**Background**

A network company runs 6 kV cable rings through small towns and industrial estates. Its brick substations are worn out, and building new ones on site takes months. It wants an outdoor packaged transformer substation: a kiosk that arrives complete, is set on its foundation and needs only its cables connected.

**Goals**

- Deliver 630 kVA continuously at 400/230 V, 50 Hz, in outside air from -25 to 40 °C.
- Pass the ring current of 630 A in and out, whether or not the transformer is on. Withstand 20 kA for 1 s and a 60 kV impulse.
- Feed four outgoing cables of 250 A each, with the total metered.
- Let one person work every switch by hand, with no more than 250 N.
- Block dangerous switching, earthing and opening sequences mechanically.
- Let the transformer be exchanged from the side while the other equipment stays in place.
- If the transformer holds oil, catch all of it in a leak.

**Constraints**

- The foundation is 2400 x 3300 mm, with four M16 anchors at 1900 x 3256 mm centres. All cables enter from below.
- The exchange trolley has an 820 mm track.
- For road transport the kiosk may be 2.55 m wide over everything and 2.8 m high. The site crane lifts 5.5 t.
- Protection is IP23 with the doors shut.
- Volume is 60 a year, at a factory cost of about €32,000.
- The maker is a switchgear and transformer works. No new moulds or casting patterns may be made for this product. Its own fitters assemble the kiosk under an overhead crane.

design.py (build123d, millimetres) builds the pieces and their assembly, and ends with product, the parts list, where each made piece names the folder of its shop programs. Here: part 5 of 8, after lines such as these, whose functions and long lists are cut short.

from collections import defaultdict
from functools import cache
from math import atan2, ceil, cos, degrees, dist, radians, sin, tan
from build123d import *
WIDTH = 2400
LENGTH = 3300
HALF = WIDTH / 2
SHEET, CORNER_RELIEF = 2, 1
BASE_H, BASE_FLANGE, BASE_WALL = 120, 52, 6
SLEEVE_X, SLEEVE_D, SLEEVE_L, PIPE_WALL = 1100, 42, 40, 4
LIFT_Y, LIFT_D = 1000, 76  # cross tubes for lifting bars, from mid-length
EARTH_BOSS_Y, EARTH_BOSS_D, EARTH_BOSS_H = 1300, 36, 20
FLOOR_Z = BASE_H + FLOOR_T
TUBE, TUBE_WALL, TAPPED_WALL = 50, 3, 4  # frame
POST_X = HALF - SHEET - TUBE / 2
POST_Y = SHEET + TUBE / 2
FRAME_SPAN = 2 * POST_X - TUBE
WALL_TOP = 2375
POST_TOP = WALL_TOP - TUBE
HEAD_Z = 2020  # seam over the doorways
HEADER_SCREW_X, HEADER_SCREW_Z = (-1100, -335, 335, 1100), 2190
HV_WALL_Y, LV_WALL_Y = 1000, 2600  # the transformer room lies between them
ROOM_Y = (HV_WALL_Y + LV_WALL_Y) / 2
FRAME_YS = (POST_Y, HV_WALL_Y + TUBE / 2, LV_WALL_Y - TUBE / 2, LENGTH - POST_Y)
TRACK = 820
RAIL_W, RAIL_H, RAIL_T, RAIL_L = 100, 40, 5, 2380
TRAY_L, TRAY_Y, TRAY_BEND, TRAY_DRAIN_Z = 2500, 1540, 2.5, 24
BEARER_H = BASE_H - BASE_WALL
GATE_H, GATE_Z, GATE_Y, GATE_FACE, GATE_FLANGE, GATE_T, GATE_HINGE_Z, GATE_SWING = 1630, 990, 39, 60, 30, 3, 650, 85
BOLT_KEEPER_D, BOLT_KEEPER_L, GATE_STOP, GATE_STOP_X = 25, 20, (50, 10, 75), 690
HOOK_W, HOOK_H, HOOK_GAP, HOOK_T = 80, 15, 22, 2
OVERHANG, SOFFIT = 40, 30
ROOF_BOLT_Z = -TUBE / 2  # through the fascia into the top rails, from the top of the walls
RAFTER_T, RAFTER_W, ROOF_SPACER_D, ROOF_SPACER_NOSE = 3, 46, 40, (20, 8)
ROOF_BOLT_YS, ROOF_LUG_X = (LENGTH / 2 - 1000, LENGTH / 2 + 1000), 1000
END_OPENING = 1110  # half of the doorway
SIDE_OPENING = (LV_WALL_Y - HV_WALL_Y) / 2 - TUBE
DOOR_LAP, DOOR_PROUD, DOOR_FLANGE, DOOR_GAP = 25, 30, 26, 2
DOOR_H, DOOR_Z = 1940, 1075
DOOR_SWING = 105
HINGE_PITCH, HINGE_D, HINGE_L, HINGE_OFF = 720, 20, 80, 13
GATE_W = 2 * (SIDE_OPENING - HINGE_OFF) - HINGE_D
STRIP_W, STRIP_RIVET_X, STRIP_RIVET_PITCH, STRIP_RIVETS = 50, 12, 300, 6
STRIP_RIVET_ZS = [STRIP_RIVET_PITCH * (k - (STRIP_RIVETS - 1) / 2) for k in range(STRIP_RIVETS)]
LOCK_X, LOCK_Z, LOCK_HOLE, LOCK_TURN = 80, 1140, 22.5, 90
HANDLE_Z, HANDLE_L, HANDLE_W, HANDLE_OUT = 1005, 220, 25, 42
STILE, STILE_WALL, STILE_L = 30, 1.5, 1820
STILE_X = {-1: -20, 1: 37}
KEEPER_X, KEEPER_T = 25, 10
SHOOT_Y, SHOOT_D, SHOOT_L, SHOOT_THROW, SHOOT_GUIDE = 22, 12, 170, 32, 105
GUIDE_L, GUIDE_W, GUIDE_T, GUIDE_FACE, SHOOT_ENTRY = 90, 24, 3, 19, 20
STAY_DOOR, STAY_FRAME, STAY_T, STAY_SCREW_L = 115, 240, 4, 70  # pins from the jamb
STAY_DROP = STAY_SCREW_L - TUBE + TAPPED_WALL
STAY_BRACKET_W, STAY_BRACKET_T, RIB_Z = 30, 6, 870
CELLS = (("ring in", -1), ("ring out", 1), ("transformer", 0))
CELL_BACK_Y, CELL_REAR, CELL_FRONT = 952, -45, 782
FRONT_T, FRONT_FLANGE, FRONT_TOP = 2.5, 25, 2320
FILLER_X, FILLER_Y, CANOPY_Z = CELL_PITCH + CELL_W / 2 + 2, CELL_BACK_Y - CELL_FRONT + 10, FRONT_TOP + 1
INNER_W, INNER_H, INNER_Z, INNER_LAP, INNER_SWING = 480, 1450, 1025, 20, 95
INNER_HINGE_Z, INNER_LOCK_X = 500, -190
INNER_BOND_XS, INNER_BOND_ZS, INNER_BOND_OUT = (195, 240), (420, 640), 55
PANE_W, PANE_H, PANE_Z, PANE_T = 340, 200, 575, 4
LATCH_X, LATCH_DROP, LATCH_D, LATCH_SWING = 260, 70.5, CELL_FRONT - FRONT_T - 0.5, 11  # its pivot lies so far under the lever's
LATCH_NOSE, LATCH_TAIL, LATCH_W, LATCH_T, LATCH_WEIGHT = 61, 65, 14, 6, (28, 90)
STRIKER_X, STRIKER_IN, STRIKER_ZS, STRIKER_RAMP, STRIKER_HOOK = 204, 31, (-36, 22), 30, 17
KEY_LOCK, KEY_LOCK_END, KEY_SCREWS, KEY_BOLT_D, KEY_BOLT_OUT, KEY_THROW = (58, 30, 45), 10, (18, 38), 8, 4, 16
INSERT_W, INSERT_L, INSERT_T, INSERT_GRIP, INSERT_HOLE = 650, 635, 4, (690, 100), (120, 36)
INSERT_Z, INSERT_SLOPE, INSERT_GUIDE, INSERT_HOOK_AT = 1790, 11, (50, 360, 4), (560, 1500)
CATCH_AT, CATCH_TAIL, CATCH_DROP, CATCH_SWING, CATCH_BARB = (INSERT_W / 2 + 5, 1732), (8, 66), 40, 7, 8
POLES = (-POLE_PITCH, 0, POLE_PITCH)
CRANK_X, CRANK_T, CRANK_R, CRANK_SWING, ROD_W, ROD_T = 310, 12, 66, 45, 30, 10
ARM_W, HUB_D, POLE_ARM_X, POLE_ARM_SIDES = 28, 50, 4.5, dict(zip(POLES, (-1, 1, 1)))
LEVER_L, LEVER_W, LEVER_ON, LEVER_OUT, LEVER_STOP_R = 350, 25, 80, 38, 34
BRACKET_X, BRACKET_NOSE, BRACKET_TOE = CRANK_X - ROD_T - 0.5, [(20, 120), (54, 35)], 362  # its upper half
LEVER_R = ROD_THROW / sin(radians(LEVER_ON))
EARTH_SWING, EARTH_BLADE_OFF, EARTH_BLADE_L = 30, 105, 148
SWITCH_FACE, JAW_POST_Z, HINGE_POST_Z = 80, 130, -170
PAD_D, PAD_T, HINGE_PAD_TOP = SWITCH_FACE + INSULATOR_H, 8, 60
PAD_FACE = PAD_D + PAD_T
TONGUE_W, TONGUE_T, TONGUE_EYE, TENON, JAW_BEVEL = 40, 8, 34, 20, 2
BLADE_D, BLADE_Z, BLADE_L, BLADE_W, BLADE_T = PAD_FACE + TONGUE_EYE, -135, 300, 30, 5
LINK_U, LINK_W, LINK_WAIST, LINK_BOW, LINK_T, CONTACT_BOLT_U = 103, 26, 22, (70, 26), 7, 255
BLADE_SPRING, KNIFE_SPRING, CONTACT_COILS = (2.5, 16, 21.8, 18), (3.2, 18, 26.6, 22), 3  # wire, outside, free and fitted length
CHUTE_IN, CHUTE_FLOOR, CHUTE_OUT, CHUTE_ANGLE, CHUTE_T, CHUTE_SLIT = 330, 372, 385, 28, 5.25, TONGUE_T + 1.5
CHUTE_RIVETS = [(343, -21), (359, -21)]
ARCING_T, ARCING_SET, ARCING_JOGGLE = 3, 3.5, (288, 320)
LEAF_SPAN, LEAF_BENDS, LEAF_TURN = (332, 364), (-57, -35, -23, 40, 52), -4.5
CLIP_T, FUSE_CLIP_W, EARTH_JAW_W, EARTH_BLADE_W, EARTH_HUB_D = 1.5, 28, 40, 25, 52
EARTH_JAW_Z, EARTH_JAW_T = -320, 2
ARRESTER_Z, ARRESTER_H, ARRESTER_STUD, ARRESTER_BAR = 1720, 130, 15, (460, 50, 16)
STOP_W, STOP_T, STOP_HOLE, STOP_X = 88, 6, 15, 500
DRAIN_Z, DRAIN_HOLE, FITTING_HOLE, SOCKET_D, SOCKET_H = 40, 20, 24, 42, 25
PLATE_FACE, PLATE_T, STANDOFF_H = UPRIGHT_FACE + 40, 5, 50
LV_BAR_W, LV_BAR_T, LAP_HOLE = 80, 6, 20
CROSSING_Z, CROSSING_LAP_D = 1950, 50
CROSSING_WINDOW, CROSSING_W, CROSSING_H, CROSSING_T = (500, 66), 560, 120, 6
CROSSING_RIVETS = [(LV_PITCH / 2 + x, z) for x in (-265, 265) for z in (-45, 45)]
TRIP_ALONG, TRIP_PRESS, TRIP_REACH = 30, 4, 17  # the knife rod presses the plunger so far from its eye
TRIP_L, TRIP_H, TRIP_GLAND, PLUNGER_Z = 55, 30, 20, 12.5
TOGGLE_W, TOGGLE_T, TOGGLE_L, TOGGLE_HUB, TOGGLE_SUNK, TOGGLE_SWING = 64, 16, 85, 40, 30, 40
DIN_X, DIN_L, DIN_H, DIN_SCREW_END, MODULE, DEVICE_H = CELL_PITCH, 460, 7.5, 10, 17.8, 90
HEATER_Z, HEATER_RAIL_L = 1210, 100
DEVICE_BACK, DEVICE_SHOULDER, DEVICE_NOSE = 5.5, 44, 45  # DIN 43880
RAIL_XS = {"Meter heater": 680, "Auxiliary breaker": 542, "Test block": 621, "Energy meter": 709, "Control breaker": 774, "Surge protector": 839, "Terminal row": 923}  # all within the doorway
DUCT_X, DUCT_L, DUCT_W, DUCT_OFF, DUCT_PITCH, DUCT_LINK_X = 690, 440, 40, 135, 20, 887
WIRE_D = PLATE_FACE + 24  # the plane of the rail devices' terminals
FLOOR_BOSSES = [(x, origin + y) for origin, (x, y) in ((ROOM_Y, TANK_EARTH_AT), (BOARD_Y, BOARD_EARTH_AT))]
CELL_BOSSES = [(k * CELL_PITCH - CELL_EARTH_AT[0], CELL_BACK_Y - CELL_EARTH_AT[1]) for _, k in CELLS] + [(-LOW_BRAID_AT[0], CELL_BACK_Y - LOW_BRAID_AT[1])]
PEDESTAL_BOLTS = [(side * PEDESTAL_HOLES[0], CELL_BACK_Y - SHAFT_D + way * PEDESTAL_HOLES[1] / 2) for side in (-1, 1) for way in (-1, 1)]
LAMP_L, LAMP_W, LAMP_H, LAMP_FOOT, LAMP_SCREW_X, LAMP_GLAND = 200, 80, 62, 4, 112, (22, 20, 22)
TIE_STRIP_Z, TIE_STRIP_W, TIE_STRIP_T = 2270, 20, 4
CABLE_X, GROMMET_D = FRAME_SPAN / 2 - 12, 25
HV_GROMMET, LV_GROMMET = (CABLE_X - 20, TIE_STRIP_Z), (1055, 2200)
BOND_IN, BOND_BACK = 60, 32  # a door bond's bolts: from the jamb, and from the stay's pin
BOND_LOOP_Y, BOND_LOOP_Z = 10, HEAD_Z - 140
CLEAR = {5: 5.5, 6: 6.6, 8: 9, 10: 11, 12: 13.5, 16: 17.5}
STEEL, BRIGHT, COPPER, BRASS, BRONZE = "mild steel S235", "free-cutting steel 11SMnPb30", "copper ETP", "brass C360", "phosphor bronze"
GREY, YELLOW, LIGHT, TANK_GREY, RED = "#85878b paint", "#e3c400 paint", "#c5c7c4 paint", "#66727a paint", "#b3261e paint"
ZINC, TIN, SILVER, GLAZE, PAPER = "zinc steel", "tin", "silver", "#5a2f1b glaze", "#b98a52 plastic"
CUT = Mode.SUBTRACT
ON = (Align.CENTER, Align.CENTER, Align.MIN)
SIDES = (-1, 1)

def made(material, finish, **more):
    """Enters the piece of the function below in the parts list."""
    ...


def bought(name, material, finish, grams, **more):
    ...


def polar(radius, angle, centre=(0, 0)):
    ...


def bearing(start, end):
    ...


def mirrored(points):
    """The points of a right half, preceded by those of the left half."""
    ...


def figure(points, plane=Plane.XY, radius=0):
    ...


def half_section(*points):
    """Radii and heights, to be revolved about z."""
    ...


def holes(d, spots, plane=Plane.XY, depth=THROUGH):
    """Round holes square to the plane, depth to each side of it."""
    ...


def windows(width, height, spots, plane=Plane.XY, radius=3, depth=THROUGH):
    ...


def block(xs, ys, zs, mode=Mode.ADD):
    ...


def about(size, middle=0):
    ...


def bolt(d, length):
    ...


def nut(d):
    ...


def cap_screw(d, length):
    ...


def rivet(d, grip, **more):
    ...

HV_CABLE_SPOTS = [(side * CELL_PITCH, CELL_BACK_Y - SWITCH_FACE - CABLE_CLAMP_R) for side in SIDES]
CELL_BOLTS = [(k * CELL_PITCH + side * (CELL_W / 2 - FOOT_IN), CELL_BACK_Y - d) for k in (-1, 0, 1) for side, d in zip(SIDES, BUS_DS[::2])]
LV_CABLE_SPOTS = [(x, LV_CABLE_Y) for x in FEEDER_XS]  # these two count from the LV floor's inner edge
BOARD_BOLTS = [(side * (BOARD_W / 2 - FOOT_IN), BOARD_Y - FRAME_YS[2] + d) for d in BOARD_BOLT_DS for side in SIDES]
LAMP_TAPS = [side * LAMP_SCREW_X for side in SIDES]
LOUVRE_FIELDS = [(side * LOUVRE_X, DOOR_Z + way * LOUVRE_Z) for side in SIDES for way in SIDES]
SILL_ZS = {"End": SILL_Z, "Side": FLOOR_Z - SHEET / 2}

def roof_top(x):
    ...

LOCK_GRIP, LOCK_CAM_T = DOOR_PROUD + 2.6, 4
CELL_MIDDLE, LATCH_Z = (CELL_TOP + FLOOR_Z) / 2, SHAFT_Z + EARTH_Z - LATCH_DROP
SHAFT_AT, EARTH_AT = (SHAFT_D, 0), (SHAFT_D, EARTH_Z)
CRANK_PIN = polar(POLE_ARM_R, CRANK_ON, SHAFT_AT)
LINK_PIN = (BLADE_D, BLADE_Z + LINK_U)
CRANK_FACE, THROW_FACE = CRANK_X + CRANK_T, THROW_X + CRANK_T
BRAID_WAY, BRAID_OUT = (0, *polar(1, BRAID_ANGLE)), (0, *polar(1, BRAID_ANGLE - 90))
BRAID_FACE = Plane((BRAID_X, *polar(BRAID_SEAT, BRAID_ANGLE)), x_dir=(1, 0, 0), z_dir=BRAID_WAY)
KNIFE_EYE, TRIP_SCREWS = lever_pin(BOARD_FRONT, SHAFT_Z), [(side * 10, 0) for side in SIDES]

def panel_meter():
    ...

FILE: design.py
@bought("panel ammeter 72 x 72, 1200/5 A, with spring clips", "PC V0 with a moving iron", "black plastic", 150)
def make_ammeter():
    return panel_meter()


@bought("panel voltmeter 72 x 72, 500 V, with spring clips", "PC V0 with a moving iron", "black plastic", 150)
def make_voltmeter():
    return panel_meter()


def hat_rail(length):
    with BuildPart() as part:
        extrude(figure(mirrored([(13.5, 0), (13.5, 6.5), (17.5, 6.5), (17.5, 7.5), (12.5, 7.5), (12.5, 1)]), Plane.YZ), amount=length / 2, both=True)
        holes(5.3, [(x, 0) for x in about(length - 2 * DIN_SCREW_END)])
    return part.part


@bought(f"DIN rail 35 x 7.5, EN 60715, {DIN_L} long", "galvanised steel DX51D", ZINC, 165)
def make_din_rail():
    return hat_rail(DIN_L)


@bought(f"DIN rail 35 x 7.5, EN 60715, {HEATER_RAIL_L} long", "galvanised steel DX51D", ZINC, 35)
def make_heater_rail():
    return hat_rail(HEATER_RAIL_L)


TERMINALS = {  # how many a rail device has above and below, and their pitch
    "Meter heater": (2, 10), "Test block": (11, 8.2), "Energy meter": (10, 6.5), "Control breaker": (3, MODULE),
    "Surge protector": (4, MODULE), "Auxiliary breaker": (3, MODULE), "Terminal row": (6, 6.2),
}


def terminal_xs(piece):
    count, pitch = TERMINALS[piece]
    return [pitch * (k - (count - 1) / 2) for k in range(count)]


def rail_device(piece, width, depth, fronts=(), front=(12, 8), proud=7):
    """z = 0 is the face of the hat rail, EN 60715. fronts: where toggles, links or (sunk) windows lie on the nose."""
    xs = terminal_xs(piece)
    with BuildPart() as part:
        block(about(width), about(DEVICE_H), (-DEVICE_BACK, DEVICE_SHOULDER))
        block(about(width), about(DEVICE_NOSE), (DEVICE_SHOULDER, depth))
        block(about(width), about(32), (-DEVICE_BACK, 0), CUT)
        block(about(width), about(35.2), (-1.2, 0), CUT)
        for x in fronts:
            block(about(front[0], x), about(front[1]), sorted((depth, depth + proud)), Mode.ADD if proud > 0 else CUT)
        for side in SIDES:
            holes(4, [(x, WIRE_D - PLATE_FACE - DIN_H) for x in xs], Plane.XZ.offset(side * DEVICE_H / 2), 3)
            holes(4, [(x, side * (DEVICE_H / 2 - 7)) for x in xs], Plane.XY.offset(DEVICE_SHOULDER), 6)
    return part.part


@bought("energy meter 3-phase 400 V, 5 A inputs", "PA6-GF30 V0", "light grey plastic", 308)
def make_energy_meter():
    return rail_device("Energy meter", 72, 65, [0], (52, 20), -0.5)


@bought("LV surge arrester block, class II, 3 + N, 275 V, 40 kA", "PA6-GF30 V0", "light grey plastic", 284)
def make_surge_protector():
    return rail_device("Surge protector", 72, 66, terminal_xs("Surge protector"), proud=-0.5)


@bought("circuit breaker 3-pole C16 400 V 25 kA", "PA6-GF30 V0", "light grey plastic", 330)
def make_auxiliary_breaker():
    return rail_device("Auxiliary breaker", 3 * MODULE, 68, [0], (48, 8))


@bought("circuit breakers 3 x 1-pole C6 230 V 10 kA", "PA6-GF30 V0", "light grey plastic", 330)
def make_control_breaker():
    return rail_device("Control breaker", 3 * MODULE, 68, terminal_xs("Control breaker"))


@bought("metering test terminal block 11-way 400 V 30 A, with shorting links and end stops", "PA6-GF30 V0", "grey plastic", 280)
def make_test_block():
    return rail_device("Test block", 100, 48, terminal_xs("Test block")[:6], (5, 14), 3)


@bought("rail terminals 6 x 4 mm2 32 A, with bridges and end stops", "PA6-GF30 V0", "grey plastic", 80)
def make_terminal_row():
    return rail_device("Terminal row", 48, 48)


@bought("touch-safe PTC enclosure heater 230 V 50 W with thermostat and thermal fuse, class II, rail clip", "PA6-GF30 V0", "black plastic", 300)
def make_meter_heater():
    return rail_device("Meter heater", 60, 83, range(-24, 25, 8), (4, 45), -25)


@bought(f"slotted wiring duct {DUCT_W} x {DUCT_W} with lid, self-adhesive, {DUCT_L} long", "PVC", "grey plastic", 150)
def make_wiring_duct():
    """A finger is broken out at each device."""
    wide = [DUCT_X - x for x in (*RAIL_XS.values(), DUCT_LINK_X)]
    slots = [DUCT_PITCH * (k + 0.5) - DUCT_L / 2 for k in range(DUCT_L // DUCT_PITCH)]
    with BuildPart() as part:
        Box(DUCT_L, DUCT_W, DUCT_W, align=ON)
        block(about(DUCT_L), about(DUCT_W - 3), (1.5, DUCT_W - 1.5), CUT)
        for width, xs in ((8, [x for x in slots if min(abs(x - u) for u in wide) >= DUCT_PITCH]), (24, wide)):
            windows(width, DUCT_W - 10, [(x, DUCT_W / 2 + 2) for x in xs], Plane.XZ, radius=0)
    return part.part


# ======== Lighting and trip switch ========
@bought("LED bulkhead lamp 230 V 12 W with presence sensor and two cable glands, IP54, class II", "PC V0", "white plastic", 420)
def make_room_lamp():
    y, z, out = LAMP_GLAND
    with BuildPart() as part:
        Box(LAMP_L, LAMP_W, LAMP_H, align=ON)
        fillet(part.edges().filter_by(Axis.X).group_by(Axis.Z)[-1], 26)
        Box(2 * LAMP_SCREW_X + 18, 20, LAMP_FOOT, align=ON)
        with BuildSketch(Plane.YZ):
            with Locations((y, z)):
                RegularPolygon(10, 6)
        extrude(amount=LAMP_L / 2 + out, both=True)
        holes(CLEAR[5], [(x, 0) for x in LAMP_TAPS])
    return part.part


@made(STEEL, GREY)
def make_tie_strip():
    """Welded across the posts; the lighting cables are tied to it."""
    with BuildPart() as part:
        block((-TIE_STRIP_T, 0), (2 * TUBE_WALL + SHEET, LV_WALL_Y - 2 * TUBE_WALL), about(TIE_STRIP_W))
    return part.part


@bought("open cable grommet for a hole of 25", "rubber EPDM", "black rubber", 2)
def make_wall_grommet():
    r = GROMMET_D / 2
    half = [(r, SHEET / 2), (r + 3, SHEET / 2), (r + 3, SHEET / 2 + 2), (r - 3, SHEET / 2 + 2)]
    with BuildPart() as part:
        revolve(half_section(*half, *[(x, -z) for x, z in reversed(half)]), Axis.Z)
    return part.part


TRIP_SWITCH = "limit switch 31 wide, plunger, 1 NC 1 NO, 240 V 3 A, with cable gland"


@bought(TRIP_SWITCH, "PA6-GF30 V0", "red plastic", 100)
def make_trip_switch():
    """Trips the main breaker as soon as the knife lever leaves its on stop, long before the blades leave their jaws."""
    with BuildPart() as part:
        block(about(31), (-TRIP_L, 12), (0, TRIP_H))
        fillet(part.edges().filter_by(Axis.Z), 2)
        with BuildSketch(Plane.XZ.offset(TRIP_L)):
            with Locations((0, TRIP_H / 2)):
                RegularPolygon(13, 6)
        extrude(amount=TRIP_GLAND)
        holes(4.3, TRIP_SCREWS)
        holes(8.2, [(0, PLUNGER_Z)], Plane.XZ.offset(-12), 15)
        holes(12.4, [(0, PLUNGER_Z)], Plane.XZ.offset(-TRIP_PRESS / 2), TRIP_PRESS / 2 + 2)
    return part.part


@bought(TRIP_SWITCH, "stainless steel", "steel", 8)
def make_trip_switch_plunger():
    with BuildPart() as part:
        with BuildSketch(Plane.XZ.offset(-TRIP_REACH)):
            with Locations((0, PLUNGER_Z)):
                Circle(4)
        extrude(amount=TRIP_REACH)
        with BuildSketch(Plane.XZ):
            with Locations((0, PLUNGER_Z)):
                Circle(6)
        extrude(amount=-2)
    return part.part


# ======== Where each copy goes, what holds it, and in which order ========
UP, DOWN, RIGHT, LEFT, BACK, FRONT = (0, 0, 1), (0, 0, -1), (1, 0, 0), (-1, 0, 0), (0, 1, 0), (0, -1, 0)
SKY = (0, 0, WALL_TOP)  # out through the open top
AT = defaultdict(list)
BODIES = defaultdict(list, housing=[])
JOINS, JOINTS, STOPS, LOOPS, SPRINGS, FOLLOWERS, HARNESSES = [], [], [], [], [], [], []


def at(x=0, y=0, z=0, turn=0):
    return Location((x, y, z), (0, 0, turn))


def facing(point, way, x_dir=None):
    """The piece's z axis points along way."""
    return Plane(point, x_dir=x_dir or (BACK if way[0] else RIGHT), z_dir=way).location


def upright(x, spot, angle=0):
    """A flat piece standing across x, its origin at spot (y, z)."""
    return Plane.YZ.offset(x).location * at(*spot, turn=angle)


class Stage:
    """A sub-assembly with a frame of its own. It records places, bodies, joins and steps as pieces are put."""

    def __init__(self, name, frame=Location(), body="housing"):
        self.name, self.frame, self.body, self.steps = name, frame, body, []

    def point(self, *point):
        return [round(v, 4) for v in (self.frame * Location(point)).position]

    def way(self, way):
        return [round(a - b, 4) for a, b in zip(self.point(*way), self.point(0, 0, 0))]

    def step(self, names, way, travel, **more):
        route = {"path": [self.way(move) for move in way]} if isinstance(way, list) else {"in_place": way} if isinstance(way, str) else {"from": self.way(way), "travel": travel}
        self.steps.append({"put": names, **route, **more})

    def put(self, piece, places, way=UP, travel=100, body=None, singly=False, **joins):
        """joins: kind=copies; the copies are dealt out in even runs among the new ones."""
        names = []
        for place in places if isinstance(places, list) else [places]:
            AT[piece].append(self.frame * place)
            names.append(f"{piece}-{len(AT[piece])}")
        BODIES[body or self.body] += names
        for kind, others in joins.items():
            count = max(len(names), len(others))
            JOINS.extend([names[k * len(names) // count], others[k * len(others) // count]][::1 if kind in ("rests", "snap") else -1] + [kind] for k in range(count))
        for batch in [[name] for name in names] if singly else [names]:
            self.step(batch, way, travel)
        return list(names)

    def fasten(self, piece, points, way, travel=60, then=(), **more):
        """Screws, nuts, rivets and pins, their axes along way; then: further moves on the way out."""
        route = [tuple(travel * w for w in way), *then] if then else way
        return self.put(piece, [facing(point, way) for point in points], route, travel, **more)

    def bolt(self, d, length, points, way, grip=None, then=(), nut_then=(), kind=bolt, **more):
        """Bolts with their heads at the points, and nuts behind the grip if one is given."""
        names = self.fasten(kind(d, length), points, way, length + 5, then, **more)
        if grip:
            self.fasten(nut(d), [Vector(p) - Vector(way) * grip for p in points], tuple(-w for w in way), length - grip + 5, nut_then, **more)
        return names

    def together(self):
        """The last two steps put one bought unit."""
        last = self.steps.pop()
        self.steps[-1]["put"] += last["put"]

    def aside(self, name, place=Location(), body=None):
        return Stage(name, self.frame * place, body or self.body)

    def take(self, stage, way=UP, travel=100, **more):
        self.steps.append({"group": stage.name, "steps": stage.steps})
        self.step(["@" + stage.name], way, travel, **more)

    def joint(self, name, kind, on, point, axis, span=None, stops=(), **more):
        """The body that moves has the joint's name."""
        JOINTS.append({"name": name, "type": kind, "on": on, "moves": name, "at": self.point(*point), "axis": self.way(axis), **({"range": list(span)} if span else {}), **more})
        STOPS.extend({"joint": name, "at": value, "between": [a, b]} for value, a, b in stops)

    def loop(self, bodies, point, axis, along=None):
        LOOPS.append({"between": bodies, "at": self.point(*point), "axis": self.way(axis), **({"type": "slot", "along": self.way(along)} if along else {})})


class Loom:
    """A harness, given in the frame of a stage. The length of each run follows from the points that it is led along."""

    def __init__(self, stage, name, after):
        self.stage, self.spots = stage, {}
        self.entry = {"name": name, "after": after, "ends": {}, "holds": {}, "runs": []}
        HARNESSES.append(self.entry)

    def end(self, name, on, by, point, way, row=None, pins=None, **more):
        self.spots[name] = Vector(point) + Vector(way).normalized() * (11 if "ring" in by else 5)
        more |= {"row": self.stage.way(row)} if row else {}
        more |= {"pins": {str(pin): self.stage.point(*spot) for pin, spot in pins.items()}} if pins else {}
        self.entry["ends"][name] = {"on": on, "by": by, "at": self.stage.point(*point), "out": self.stage.way(way), **more}
        return name

    def lug(self, name, point, way, axis, **more):
        """A crimped ring lug under the head of the bolt that bears at that point."""
        spot = Vector(self.stage.point(*point))
        piece, number = next((piece, k) for piece in AT if piece.startswith("Bolt") for k, place in enumerate(AT[piece], 1) if (place.position - spot).length < 0.1)
        return self.end(name, f"{piece}-{number}", "ring " + piece.split()[1].split("x")[0], point, way, axis, **more)

    def hold(self, point, along, stuck=None, **how):
        """stuck: the piece that carries its adhesive tie mount."""
        name = f"h{len(self.entry['holds']) + 1}"
        self.spots[name] = Vector(point)
        self.entry["holds"][name] = {**({"by": "glue", "on": stuck} if stuck else {}), **how, "at": self.stage.point(*point), "along": self.stage.way(along)}
        return name

    def run(self, *route, bend=20, **more):
        """route: ends, holds and points; bend: the radius to which it is bent at the points."""
        via, line = [route[0]], [self.spots[route[0]]]
        for stop in route[1:]:
            line.append(self.spots[stop] if isinstance(stop, str) else Vector(stop))
            if isinstance(stop, str):
                legs = [b - a for a, b in zip(line, line[1:])]
                turns = [radians(a.get_angle(b)) for a, b in zip(legs, legs[1:])]
                slack = 3 * (stop in self.entry["ends"] and not turns and not more)
                via += [ceil(sum(leg.length for leg in legs) - bend * sum(2 * tan(turn / 2) - turn for turn in turns) + slack), stop]
                line = line[-1:]
            else:
                via.append(self.stage.point(*stop))
        self.entry["runs"].append({"via": via, **more})

    def wire(self, net, size, amps, *pins):
        """A wire from each pin to the next."""
        self.entry.setdefault("wires", []).extend([net, a, b, size, amps] for a, b in zip(pins, pins[1:]))

    def cable(self, start, end, *cores):
        self.entry.setdefault("cables", []).append({"kind": f"{len(cores)}x1.5 cable", "d": 7, "from": start, "to": end, "cores": [list(core) for core in cores]})


DOORWAYS = {
    "HV": (at(), "End", END_OPENING),
    "LV": (at(0, LENGTH, turn=180), "End", END_OPENING),
    "side": (at(HALF, ROOM_Y, turn=90), "Side", SIDE_OPENING),
}


def within(stage, frame):
    """The same list of steps, seen from another frame."""
    view = stage.aside(stage.name, frame)
    view.steps = stage.steps
    return view


def hinge_spots(opening, side):
    return [(side * (opening + DOOR_LAP + HINGE_OFF), -HINGE_D / 2, DOOR_Z + k * HINGE_PITCH) for k in (-1, 0, 1)]


def weld_body(shop):
    """MIG-welded throughout, then painted as one."""
    mid, z = LENGTH / 2, BASE_H / 2
    right = shop.put("Side channel", at(HALF, mid, z))
    ends = shop.put("End channel", [at(0, BASE_FLANGE, z), at(0, LENGTH - BASE_FLANGE, z, 180)], LEFT, weld=right)
    tray = shop.put("Oil tray", at(y=TRAY_Y), LEFT, weld=right)
    shop.put("Cable pipe", [at(x, y, BASE_WALL) for x, y in HV_CABLE_SPOTS], weld=tray)
    bearers = shop.put("Bearer", [at(0, y, BASE_H - BEARER_H / 2, 180 * (y > ROOM_Y)) for y in (FRAME_YS[1], ROOM_Y - TRACK / 2, ROOM_Y + TRACK / 2, FRAME_YS[2])], LEFT, weld=right)
    left = shop.put("Drain channel", at(-HALF, mid, z, 180), LEFT, weld=ends + tray + bearers)
    shop.put("Lifting tube", [at(0, mid + side * LIFT_Y, z) for side in SIDES], RIGHT, WIDTH + 50, weld=(left + right) * 2)
    for end, y, way in zip(ends, (BASE_FLANGE, LENGTH - BASE_FLANGE), (FRONT, BACK)):
        shop.fasten("Sleeve", [(side * SLEEVE_X, y, z) for side in SIDES], way, weld=[end])
    for side, web in zip(SIDES, (left, right)):
        shop.fasten("Earth boss", [(side * HALF, mid + side * EARTH_BOSS_Y, z)], (side, 0, 0), weld=web)
    shop.fasten("Oil socket", [(-HALF, mid, TRAY_DRAIN_Z)], LEFT, weld=left)
    middle = shop.put("Transformer floor", at(0, ROOM_Y, BASE_H), weld=bearers + left + right)
    plate = shop.aside("HV floor", at(z=BASE_H))
    near = plate.put("HV floor", at(), weld=left + right + ends[:1] + bearers[:1])
    plate.fasten("Weld nut", [(*spot, 0) for spot in CELL_BOLTS + PEDESTAL_BOLTS], DOWN, weld=near)
    shop.take(plate)
    plate = shop.aside("LV floor", at(0, FRAME_YS[2], BASE_H))
    far = plate.put("LV floor", at(), weld=left + right + ends[1:] + bearers[3:])
    plate.fasten("Weld nut", [(*spot, 0) for spot in BOARD_BOLTS], DOWN, weld=far)
    shop.take(plate)
    shop.put("Transformer rail", [at(0, ROOM_Y + side * TRACK / 2, FLOOR_Z) for side in SIDES], weld=middle)

    posts = {side: shop.put("Post", [at(side * POST_X, y, FLOOR_Z) for y in FRAME_YS], weld=near + far) for side in SIDES}
    screen = shop.put("HV partition", at(0, HV_WALL_Y, FLOOR_Z), UP, POST_TOP, weld=[posts[-1][1], posts[1][1], *near])
    screen += shop.put("LV partition", at(0, LV_WALL_Y, FLOOR_Z), UP, POST_TOP, weld=[posts[-1][2], posts[1][2], *far])
    tops = shop.put("Side rail", [at(side * POST_X, mid, WALL_TOP - TUBE / 2, 90 * side) for side in SIDES], weld=posts[-1] + posts[1])
    crosses = shop.put("Cross rail", [at(0, y, WALL_TOP - TUBE / 2, 180 * (y > ROOM_Y)) for y in FRAME_YS], weld=tops * 4)
    JOINS.extend([rail, sheet, "weld"] for rail, sheet in zip(crosses[1:3], screen))
    shop.fasten("Arrester bar", [(0, HV_WALL_Y, ARRESTER_Z)], BACK, weld=screen[:1])
    fillers = [shop.put(piece, at(side * FILLER_X, FILLER_Y, FLOOR_Z), [(-side * 100, 0, 0), SKY], weld=near)[0] for side, piece in zip(SIDES, ("Left filler", "Right filler"))]
    JOINS.extend([wall, filler, "weld"] for wall, filler in zip(("Long wall-1", "HV side wall-1"), fillers))
    shop.put("Tie strip", at(FRAME_SPAN / 2, 0, TIE_STRIP_Z), FRONT, LV_WALL_Y, weld=posts[1][:3])
    shop.put("Earth boss", [at(*spot, FLOOR_Z) for spot in FLOOR_BOSSES], weld=middle + far)
    shop.put("Earth boss", [at(*spot, FLOOR_Z) for spot in CELL_BOSSES], weld=near)

    sheet = shop.put("Long wall", at(-HALF, 0, FLOOR_Z), LEFT, weld=posts[-1] + tops[:1])
    shop.put("Louvre panel", [facing((-HALF - SHEET, ROOM_Y + y, z), LEFT, FRONT) for y, z in LOUVRE_FIELDS], LEFT, weld=sheet)
    skins = {  # seen from outside: the walls and posts left and right of the doorway, the rail over it, the floor
        "HV": (("Jamb", "Jamb"), ([posts[-1][0]], [posts[1][0]]), crosses[:1], near),
        "LV": (("Jamb", "Jamb"), ([posts[1][3]], [posts[-1][3]]), crosses[3:], far),
        "side": (("HV side wall", "LV side wall"), (posts[1][:2], posts[1][2:]), tops[1:], middle),
    }
    for name, (frame, kind, opening) in DOORWAYS.items():
        face = within(shop, frame)
        walls, behind, top_rail, floor = skins[name]
        jambs = [behind[0][-1], behind[1][0]]
        beam = face.put(f"{kind} lintel", at(0, POST_Y, HEAD_Z + TUBE / 2), FRONT, weld=jambs)
        if kind == "End":
            face.put("Header rail", at(0, POST_Y, HEADER_SCREW_Z), FRONT, weld=jambs)
        else:
            face.put("Hinge pin", [at(*spot, turn=90) for spot in gate_hinges()], RIGHT, weld=jambs[:1])
            face.put("Gate stop", at(GATE_STOP_X, GATE_FACE + GATE_STOP[1] / 2, FLOOR_Z), weld=floor)
            face.put("Bolt keeper", [at(STILE_X[-1], SHOOT_Y, FLOOR_Z), facing((opening, GATE_Y, GATE_Z), LEFT)], FRONT, weld=floor + jambs[1:])
        face.put(f"{kind} sill", at(z=SILL_ZS[kind]), FRONT, weld=floor)
        for side, piece, post in zip(SIDES, walls, behind):
            skin = face.put(piece, at(side * opening, 0, (HEAD_Z + FLOOR_Z) / 2) * Rot(Y=180 * (side < 0)), FRONT, weld=post)
            face.put("Hinge pin", [at(*spot) for spot in hinge_spots(opening, side)], FRONT, weld=skin)
        face.put(f"{kind} header", at(z=HEAD_Z), FRONT, weld=beam + top_rail)


def wheel_stop_spots(lift=0):
    return [(side * STOP_X, ROOM_Y + way * TRACK / 2, FLOOR_Z + RAIL_T + lift) for way in SIDES for side in SIDES]


def bolt_down(shop, spots, inward, y=0, forward=0):
    """Through the foot flanges of side sheets, left and right in turn, into the floor. forward: the way of the first pair from under a shelf."""
    for k, (u, v) in enumerate(spots):
        bolts = shop.bolt(8, 16, [(u, y + v, FLOOR_Z + SHEET)], UP, then=[(-SIDES[k % 2] * inward, forward * (k < 2), 0), SKY])
    return bolts[-1]


def fit_body(shop):
    """What goes on the painted body before the equipment."""
    for name in ("HV", "LV"):
        within(shop, DOORWAYS[name][0]).bolt(6, 12, [(x, 0, HEADER_SCREW_Z) for x in HEADER_SCREW_X], FRONT)
    for (x, z), y, sheet in ((HV_GROMMET, HV_WALL_Y - SHEET / 2, "HV partition-1"), (LV_GROMMET, LV_WALL_Y + SHEET / 2, "LV partition-1"), (HV_GROMMET, FILLER_Y + SHEET / 2, "Right filler-1")):
        shop.fasten("Wall grommet", [(x, y, z)], BACK, snap=[sheet])
    shop.fasten("Drain plug", [(-HALF - SOCKET_H, LENGTH / 2, TRAY_DRAIN_Z)], LEFT)
    for side in SIDES:
        shop.bolt(12, 16, [(side * (HALF + EARTH_BOSS_H), LENGTH / 2 + side * EARTH_BOSS_Y, BASE_H / 2)], (side, 0, 0))
    shop.bolt(12, 16, [(*spot, FLOOR_Z + EARTH_BOSS_H) for spot in FLOOR_BOSSES + CELL_BOSSES], UP)
    shop.put("Floor grommet", [at(x, y, BASE_H) for x, y in HV_CABLE_SPOTS], snap=["HV floor-1"])
    shop.put("Floor grommet", [at(x, FRAME_YS[2] + y, BASE_H) for x, y in LV_CABLE_SPOTS], snap=["LV floor-1"])
    z = CROSSING_Z + LV_BAR_T / 2
    shop.put("Crossing plate", facing((0, LV_WALL_Y, z), FRONT), FRONT)
    shop.fasten(rivet(5, SHEET + CROSSING_T), [(x, LV_WALL_Y + SHEET, z + dz) for x, dz in CROSSING_RIVETS], BACK)


def fit_roof(shop):
    roof = shop.aside("roof", at(z=WALL_TOP))
    middle = roof.put("Middle roof sheet", at(0, FRAME_YS[1]))
    near = roof.put("HV roof sheet", at(0, SHEET - OVERHANG), FRONT, weld=middle)
    far = roof.put("LV roof sheet", at(0, FRAME_YS[2]), BACK, weld=middle)
    roof.put("Rafter", [at(0, y, turn=180 * (y > ROOM_Y)) for y in FRAME_YS], DOWN, 250, weld=near * 2 + far * 2)
    gables = roof.put("Gable", at(y=-OVERHANG), FRONT, weld=near) + roof.put("Gable", at(0, LENGTH + OVERHANG, turn=180), BACK, weld=far)
    fixings = [(FRONT, [(0, 0)], gables[:1]), (BACK, [(0, LENGTH)], gables[1:])] + [((side, 0, 0), [(side * HALF, y) for y in ROOF_BOLT_YS], near + far) for side in SIDES]
    for way, spots, sheets in fixings:
        roof.put("Roof spacer", [facing((*spot, ROOF_BOLT_Z), way) for spot in spots], [tuple(-45 * w for w in way), (0, 0, -100)], weld=sheets)
    webs = (FRAME_YS[1] - (RAFTER_W - RAFTER_T) / 2, FRAME_YS[2] + (RAFTER_W - RAFTER_T) / 2)
    roof.put("Roof lug", [at(side * ROOF_LUG_X, y, roof_top(ROOF_LUG_X), 180 * (side < 0)) for y in webs for side in SIDES], weld=near + far)
    shop.take(roof, UP, 200)
    for way, spots, _ in fixings:
        shop.fasten("Roof screw", [Vector(*spot, WALL_TOP + ROOF_BOLT_Z) + Vector(way) * OVERHANG for spot in spots], way, 110)


def fit_lock(stage, door, x, z):
    """A quarter-turn lock; unlocked, its cam hangs down."""
    name, place = door + " lock", facing((x, -DOOR_PROUD, z), FRONT)
    stage.put("Lock barrel", place, FRONT, body=door)
    stage.put("Lock plug", place, FRONT, body=name)
    stage.together()
    stage.joint(name, "hinge", door, (x, -DOOR_PROUD / 2, z), FRONT, (0, LOCK_TURN), holds_by="hand")
    return name


def bolts_drawn(name):
    return {f"{name} {end} bolt": SHOOT_THROW for end in ("top", "foot")}


def opened(name, both=True):
    """The settings that open a doorway's right leaf or both leaves, in the order in which they are made."""
    left = {**bolts_drawn(name), f"{name} left door": DOOR_SWING}
    return {f"{name} right door lock": LOCK_TURN, f"{name} right door": DOOR_SWING, **(left if both else {})}


def switched_off(name):
    return {**opened("HV", dict(CELLS)[name] <= 0), f"{name} main lever": 2 * LEVER_ON, f"{name} shaft": 2 * CRANK_SWING}


LV_OFF = {**opened("LV"), "incoming door lock": LOCK_TURN, "incoming door": 90, "main breaker": TOGGLE_SWING}
LV_LOCKED = {**LV_OFF, "main breaker lock": LOCK_TURN, **switched_off("transformer")}


def isolated(name):
    return {**LV_LOCKED, "earth lever release": KEY_THROW} if name == "transformer" else switched_off(name)


def earthed(name):
    return {**isolated(name), f"{name} earth lever": 2 * LEVER_ON}


KEY_CARRIED = {**earthed("transformer"), "earth lever lock": KEY_THROW, **opened("side")}
GATE_FREED = {**KEY_CARRIED, "gate lock": KEY_THROW}


def fit_key_lock(stage, name, body, place, after, thrown, hand=1):
    """With its bolt drawn back, a lock holds the key."""
    lock, ends, way = within(stage, place), (0, KEY_THROW), [(0, 0, -2 * KEY_THROW), (0, 150 * hand, 0)]
    lock.body = body
    case, pin = lock.put("Key lock" if hand > 0 else "Release lock", at(), way), lock.put("Key bolt", at(z=KEY_THROW * thrown), way, body=name)
    lock.together()
    if not thrown:
        lock.put("Interlock key", at(), way)
        lock.together()
    lock.fasten(cap_screw(5, 50), [(x, 0, -KEY_LOCK[2]) for x in KEY_SCREWS], DOWN, 55, [(0, 100 * hand, 0)])
    lock.joint(name, "slide", body, (0, 0, -KEY_THROW / 2), DOWN if thrown else UP, ends, [(end, *pin, *case) for end in ends], holds_by=pin + case, after=after)


def gate_hinges():
    return [(HINGE_D / 2 - SIDE_OPENING, GATE_Y, GATE_Z + side * GATE_HINGE_Z) for side in SIDES]


def hang_gate(face):
    gate = face.aside("gate", body="gate")
    skin = gate.put("Gate", facing((0, GATE_FACE, GATE_Z), BACK))
    gate.put("Hinge socket", [at(*spot, turn=180) for spot in gate_hinges()], LEFT, weld=skin)
    face.take(gate, [(0, 0, 32), (30, 0, 0), (0, -400, 0)], turn={"at": face.point(*gate_hinges()[0]), "axis": [*DOWN], "angle": 60})
    face.joint("gate", "hinge", "housing", gate_hinges()[0], DOWN, (0, GATE_SWING), [(0, *skin, "Gate stop-1")], holds_by="hand", after=GATE_FREED)
    fit_key_lock(face, "gate lock", "gate", facing((GATE_W / 2 - GATE_T, GATE_Y, GATE_Z), RIGHT, UP), KEY_CARRIED, True)


def bond_door(loom, lug, x):
    """The loop hangs behind the leaf, and is drawn nearly straight as it opens."""
    side, y = (1 if x > 0 else -1), SHEET + TUBE
    loom.lug("frame", (x, y, HEAD_Z + TUBE / 2), DOWN, BACK)
    loom.lug("leaf", lug, (side, 0, 0), DOWN)
    loom.run("frame", (x, y + 22, BOND_LOOP_Z), (x, BOND_LOOP_Y, BOND_LOOP_Z), (x, BOND_LOOP_Y, lug[2] - 5), "leaf", bend=28)
    loom.wire("PE", "6 mm2 flex green-yellow", 0, "frame.1", "leaf.1")

def hang_doors(shop, name):
    frame, kind, opening = DOORWAYS[name]
    face, number = within(shop, frame), 1 + (name == "LV")
    walls, top_sheet = [f"Jamb-{2 * number - 1}", f"Jamb-{2 * number}"], f"{kind} header-{number}"
    if kind == "Side":
        walls = ["HV side wall-1", "LV side wall-1"]
        hang_gate(face)
    face.bolt(6, 12, [(side * (opening - BOND_IN), SHEET + TUBE, HEAD_Z + TUBE / 2) for side in SIDES], BACK, then=[SKY])
    face.put(f"{kind} seal", at(), FRONT, glue=[*walls, f"{kind} sill-{number}", top_sheet])
    inside, stay_z, sequence = SHEET - DOOR_PROUD, HEAD_Z - STAY_DROP, list(opened(name).items())
    clear_z = GATE_Z + GATE_H / 2 + 2  # small parts reach the back of a leaf over the gate
    for side, hand in zip(SIDES, ("left", "right")):
        body = f"{name} {hand} door"
        door = face.aside(body, body=body)
        skin = door.put(f"{hand.title()} {kind.lower()} leaf", at(z=DOOR_Z))
        stile = door.put("Door stile", at(STILE_X[side], inside + STILE / 2, DOOR_Z - STILE_L / 2), BACK, weld=skin)
        ribs = door.put(f"{kind} door rib", [facing((STILE_X[side] + side * STILE / 2, inside + STILE / 2, DOOR_Z + z), (side, 0, 0)) for z in (-RIB_Z, RIB_Z)], BACK, weld=(skin + stile) * 2)
        door.put("Hinge socket", [at(*spot, turn=180 * (side < 0)) for spot in hinge_spots(opening, side)], (side, 0, 0), weld=skin)
        pivot, pin = (side * (opening - STAY_DOOR), POST_Y, stay_z), (side * (opening - STAY_FRAME), POST_Y, stay_z + STAY_SCREW_L)
        door.put("Stay bracket", at(*pivot), BACK, weld=skin + ribs[1:])
        if side > 0:
            door.put("Door handle", facing((LOCK_X, -DOOR_PROUD, HANDLE_Z), FRONT), FRONT, weld=skin)
            door.put("Cam keeper", upright(KEEPER_X, (inside + STILE, LOCK_Z)), BACK, weld=stile)
            if name == "HV":
                peg = (INSERT_HOOK_AT[0], inside + HOOK_GAP / 2 + HOOK_T, INSERT_HOOK_AT[1])
                hook = door.put("Insert hook", at(*peg), BACK, weld=skin)
            door.put("Cover strip", at(0, -DOOR_PROUD, DOOR_Z), FRONT)
            door.fasten(rivet(5, 4, finish=YELLOW), [(STRIP_RIVET_X, -DOOR_PROUD - SHEET, DOOR_Z + z) for z in STRIP_RIVET_ZS], FRONT)
        else:
            seats = [at(STILE_X[-1], SHOOT_Y, HEAD_Z + SHOOT_ENTRY - SHOOT_GUIDE), at(STILE_X[-1], SHOOT_Y, FLOOR_Z + 2 + SHOOT_GUIDE) * Rot(Y=180)]
            guides = door.put("Shoot guide", seats, BACK, weld=stile)
        stay = door.put("Door stay", at(*pivot, turn=180 * (side > 0)), BACK, body=body + " stay")
        door.fasten(rivet(6, STAY_BRACKET_T + STAY_T + 0.5), [(*pivot[:2], stay_z - STAY_BRACKET_T)], DOWN)
        lug = (pivot[0], POST_Y - BOND_BACK, stay_z - STAY_BRACKET_T)
        door.bolt(6, 8, [lug], DOWN)
        axis = hinge_spots(opening, side)[1]
        face.take(door, [(0, 0, 32), (0, -400, 0)], turn={"at": face.point(*axis), "axis": [0, 0, side], "angle": 90})
        screw = face.fasten("Stay screw", [pin], DOWN, 90, [(0, 50, 0), SKY])
        face.joint(body, "hinge", "housing", axis, (0, 0, side), (0, DOOR_SWING), [(DOOR_SWING, *stay, *screw)], holds_by="hand", after=dict(sequence[:1 if side > 0 else 4]))  # or by the stay's notch
        face.joint(body + " stay", "hinge", body, pivot, UP)
        face.loop([body + " stay", "housing"], (*pin[:2], stay_z + STAY_T / 2), UP, along=(-side, 0, 0))
        bond_door(Loom(face, body + " bond", screw[0]), lug, side * (opening - BOND_IN))
        if body == "HV right door":
            for y in (-INSERT_T - 1, 0, INSERT_T + 1):
                face.put("Insert plate", facing(Vector(peg) + Vector(0, y), FRONT), [(0, 0, HOOK_H + 3), (0, 70 - y, 0), SKY], body=body, rests=hook)
        if side > 0:
            seat, over = Vector(LOCK_X, LOCK_GRIP - DOOR_PROUD, LOCK_Z), [(0, 0, clear_z + 70 - LOCK_Z), (0, 90, 0), SKY]
            face.fasten("Lock nut", [(LOCK_X, inside, LOCK_Z)], BACK, 10, over, body=body)
            face.put("Lock cam", facing(seat, BACK), [(0, 0, -40), (LOCK_X, 0, 0), *over], body=body + " lock")
            face.fasten(bolt(6, 12), [seat + Vector(0, LOCK_CAM_T)], BACK, 14, over, body=fit_lock(face, body, LOCK_X, LOCK_Z))
        else:
            for end, seat, guide in zip(("top", "foot"), seats, guides):
                latch, slide = within(face, seat), f"{name} {end} bolt"
                up = 1 if end == "top" else -1
                sky, rise = (0, 0, up * WALL_TOP), clear_z + SHOOT_GUIDE - seat.position.Z
                latch.put("Shoot bolt", at(), [(0, 0, -SHOOT_L), (-60 * up, 0, 0), (0, 0, SHOOT_L + up * rise), (0, 55, 0), sky], body=slide)
                screw = latch.fasten("Thumb screw", [(0, GUIDE_FACE, SHOOT_THROW / 2)], BACK, 45, [sky], body=slide)[0]
                latch.joint(slide, "slide", body, (0, 0, 0), DOWN, (0, SHOOT_THROW), [(0, screw, guide), (SHOOT_THROW, screw, guide)], holds_by=[screw, guide])


def out(x, spot):
    return (x, *spot)


def layer(side, start, t=CRANK_T):
    """The lower x of a plate that lies from start outward on that side."""
    return min(side * start, side * (start + t))


def weld_bracket(stage, piece, front, side, pivot):
    return stage.put(piece, upright(layer(side, BRACKET_X, ROD_T), pivot), BACK, weld=front)[0]


def fit_drive(stage, name, side, pivot, bracket, rod_piece, far, driven, after, then=(), threaded=((0, 0, 30),)):
    """Hand lever and rod; near dead centre at both ends of the swing. No spring or jaw holds an earthing lever raised, so its stop screw is a clamp.
    threaded: the moves that free the rod before it is drawn out through the front."""
    lever, pull, outward, inward = name + " lever", name + " rod", (side, 0, 0), (-side, 0, 0)
    near, clamped = polar(LEVER_R, LEVER_ON + 90, pivot), rod_piece == "Earth rod"
    handle = stage.aside(lever, body=lever)
    handle.put("Earth lever" if clamped else "Drive lever", upright(layer(side, CRANK_X), pivot, LEVER_ON))
    handle.put(rod_piece, upright(layer(side, CRANK_FACE + 0.5, ROD_T), near, bearing(near, far)), outward, body=pull)
    handle.fasten("Pivot screw", [out(side * CRANK_FACE, near)], outward)
    stage.take(handle, [*threaded, out(0, polar(dist(near, far) + 100, bearing(far, near)))])
    stage.fasten("Pivot screw", [out(side * CRANK_X, pivot)], inward, 25, body=lever)
    piece, seat = ("Clamp screw", BRACKET_X) if clamped else ("Pivot screw", CRANK_X)
    peg = stage.fasten(piece, [out(side * seat, polar(LEVER_STOP_R, LEVER_ON, pivot))], inward, 25, body=lever)[0]
    piece, seat, carrier = ("Rod screw", CRANK_X - 0.5, pull) if rod_piece == "Main rod" else ("Pivot screw", CRANK_FACE, driven)
    stage.fasten(piece, [out(side * seat, far)], outward, 23, then, body=carrier)
    ends, hold = (0, 2 * LEVER_ON), [peg, bracket] if clamped else "hand"  # the jaws' grip or the toggle spring holds the others through the rod
    stage.joint(lever, "hinge", "housing", out(side * CRANK_X, pivot), LEFT, ends, [(end, peg, bracket) for end in ends], holds_by=hold, after=after)
    stage.joint(pull, "hinge", lever, out(side * (CRANK_FACE + 4), near), LEFT)
    stage.loop([pull, driven], out(side * (seat + 4), far), LEFT)


def inner_hinges():
    return [(INNER_W / 2 + HINGE_OFF, -HINGE_D / 2, INNER_Z + side * INNER_HINGE_Z) for side in SIDES]


def hang_inner_door(face, name, glazed, after, then=()):
    door = face.aside(name, body=name)
    skin = door.put("Cell door" if glazed else "Board door", at(z=INNER_Z))
    door.put("Hinge socket", [at(*spot) for spot in inner_hinges()], RIGHT, weld=skin)
    if glazed:
        door.put("Door striker", facing((-STRIKER_X, CELL_FRONT - LATCH_D, LATCH_Z), LEFT, FRONT), BACK, weld=skin)
        door.put("Door hook", facing((-STRIKER_X, CELL_FRONT - LATCH_D, CATCH_AT[1] - CATCH_DROP - LATCH_W / 2), LEFT, FRONT), BACK, weld=skin)
        door.put("Cell pane", facing((0, SHEET - DOOR_PROUD, INNER_Z + PANE_Z), BACK), BACK, glue=skin)  # polyurethane glazing adhesive
    lock = fit_lock(door, name, INNER_LOCK_X, INNER_Z)
    door.fasten("Lock nut", [(INNER_LOCK_X, SHEET - DOOR_PROUD, INNER_Z)], BACK)
    face.take(door, [(0, 0, 30), (0, -300, 0)])
    face.fasten("Lock tongue", [(INNER_LOCK_X, LOCK_GRIP - DOOR_PROUD, INNER_Z)], BACK, 70, [*then, SKY], body=lock)
    face.joint(name, "hinge", "housing", inner_hinges()[0], UP, (0, INNER_SWING), holds_by="hand", after={**after, lock: LOCK_TURN})


def bond_inner_door(face, name, front_sheet):
    door, (near, far), (low, high) = f"Cell door-{len(AT['Cell door'])}", INNER_BOND_XS, INNER_BOND_ZS
    loom = Loom(face, name + " door bond", f"Lock tongue-{len(AT['Lock tongue'])}")
    start, end = loom.end("front", front_sheet, "weld", (far, FRONT_T, high + 60), (0, 1, -4)), loom.end("door", door, "weld", (near, SHEET - DOOR_PROUD, low - 60), (0, 1, 4))
    first, last = loom.hold((far, FRONT_T + 4.5, high), DOWN, stuck=front_sheet), loom.hold((near, SHEET - DOOR_PROUD + 4.5, low), DOWN, stuck=door)
    loop = [(far, INNER_BOND_OUT / 2, high - 45), (near - 10, INNER_BOND_OUT, (low + high) / 2), (near - 10, -10, low + 45)]
    loom.run(first, start, dressed=True)
    loom.run(first, *loop, last, bend=30)
    loom.run(last, end, dressed=True)
    loom.wire("PE", "6 mm2 flex green-yellow", 0, "front.1", "door.1")


def squeeze_blades(stage, d, x, spot, knife=False, **more):
    """A bolt through a pair of blades, with its spring and nut. At 6 kV the springs point away from the cell's sides."""
    spring, (*_, fitted), t, length, side = ("Knife spring", KNIFE_SPRING, LV_BAR_T, 55, 1) if knife else ("Blade spring", BLADE_SPRING, BLADE_T, 50, -1 if x > 0 else 1)
    half, way = TONGUE_T / 2 + t, (side, 0, 0)
    stage.bolt(d, length, [out(x - side * half, spot)], (-side, 0, 0), **more)
    stage.fasten(spring, [out(x + side * half, spot)], way, length - 2 * half + 2, **more)
    stage.fasten("Spring nut" if d == 10 else "Contact nut", [out(x + side * (half + fitted), spot)], way, 20, **more)


def fit_earth_jaw(stage, x, z):
    stage.put("Earth jaw", at(x, PAD_D, z), FRONT)
    stage.fasten(cap_screw(8, 10), [(x, PAD_D - EARTH_JAW_T, z)], FRONT, 11, [(0, 0, 60)])


def fit_earth_shaft(switch, name):
    """Gives the place of its braid's lug."""
    rotor, lug = switch.aside(name, body=name), BRAID_FACE.origin + Vector(0, *EARTH_AT)
    axle = rotor.put("Earth shaft", at(0, *EARTH_AT))
    rotor.put("Earth blade", [upright(x - TONGUE_T / 2, EARTH_AT, EARTH_BLADE_OFF) for x in POLES], RIGHT, 600, singly=True, solder=axle)
    rotor.bolt(12, 20, [lug], BRAID_WAY)
    switch.take(rotor, LEFT)
    switch.joint(name, "hinge", "housing", out(0, EARTH_AT), LEFT)
    return lug


def fit_pole(switch, name, x, shaft, reach):
    hinge, half = (BLADE_D, BLADE_Z), TONGUE_T / 2
    jaw = switch.aside(name + " jaw")
    base = jaw.put(f"{reach} jaw bar", at(x, PAD_D, JAW_POST_Z))
    jaw.put("Jaw tongue", upright(x, (PAD_FACE, BLADE_Z + BLADE_L)), BACK, solder=base)  # silver-brazed
    jaw.put("Arcing contact", upright(x + half, hinge, LEAF_TURN), RIGHT)
    jaw.put("Arc chute", upright(x + CLIP_T / 2, hinge), [(0, 0, 70), (100, 0, 0)])
    jaw.fasten(rivet(5, CHUTE_SLIT + 2 * CHUTE_T), [(x + half + CLIP_T + CHUTE_T, BLADE_D + v, BLADE_Z + u) for u, v in CHUTE_RIVETS], RIGHT)
    switch.take(jaw, BACK)
    foot = switch.aside(name + " foot")
    base = foot.put("Cable bar" if name.startswith("ring") else "Fuse bar", facing((x, PAD_D, HINGE_POST_Z), BACK, UP))
    foot.put("Hinge tongue", upright(x, (PAD_FACE, BLADE_Z)), BACK, solder=base)
    fit_earth_jaw(foot, x, EARTH_JAW_Z)
    switch.take(foot, BACK)
    switch.bolt(10, 25, [(x, PAD_FACE, z) for z in (JAW_POST_Z, HINGE_POST_Z)], BACK)

    knife, face = switch.aside(name + " blade", body=name + " blade"), half + BLADE_T
    sickle = knife.put("Arcing blade", upright(x + half - ARCING_T, hinge))
    blade = knife.put("Main blade", upright(x + half, hinge), RIGHT, solder=sickle)
    pin = knife.fasten("Link pin", [out(x, LINK_PIN)], LEFT, press=blade)
    knife.put("Pole link", upright(x - LINK_T / 2, CRANK_PIN, bearing(CRANK_PIN, LINK_PIN)), LEFT, body=name + " link")
    spot = (BLADE_D, BLADE_Z + CONTACT_BOLT_U)
    knife.fasten("Blade spacer", [out(x + half - ARCING_T, spot)], LEFT)
    knife.put("Main blade", upright(x - face, hinge), LEFT, press=pin)
    squeeze_blades(knife, 8, x, spot)
    switch.take(knife, [(0, 70, -5), (0, 15, -5), (0, 50, -42), (0, 320, 0)], turn={"at": switch.point(x, *SHAFT_AT), "axis": switch.way(LEFT), "angle": 4})
    squeeze_blades(switch, 10, x, hinge, body=knife.body)
    switch.fasten("Pivot screw", [out(x + POLE_ARM_SIDES[x] * POLE_ARM_X, CRANK_PIN)], (-POLE_ARM_SIDES[x], 0, 0), 25, body=shaft)
    switch.joint(name + " blade", "hinge", "housing", out(x, hinge), LEFT)
    switch.joint(name + " link", "hinge", shaft, out(x, CRANK_PIN), LEFT)
    switch.loop([name + " link", name + " blade"], out(x, LINK_PIN), LEFT)
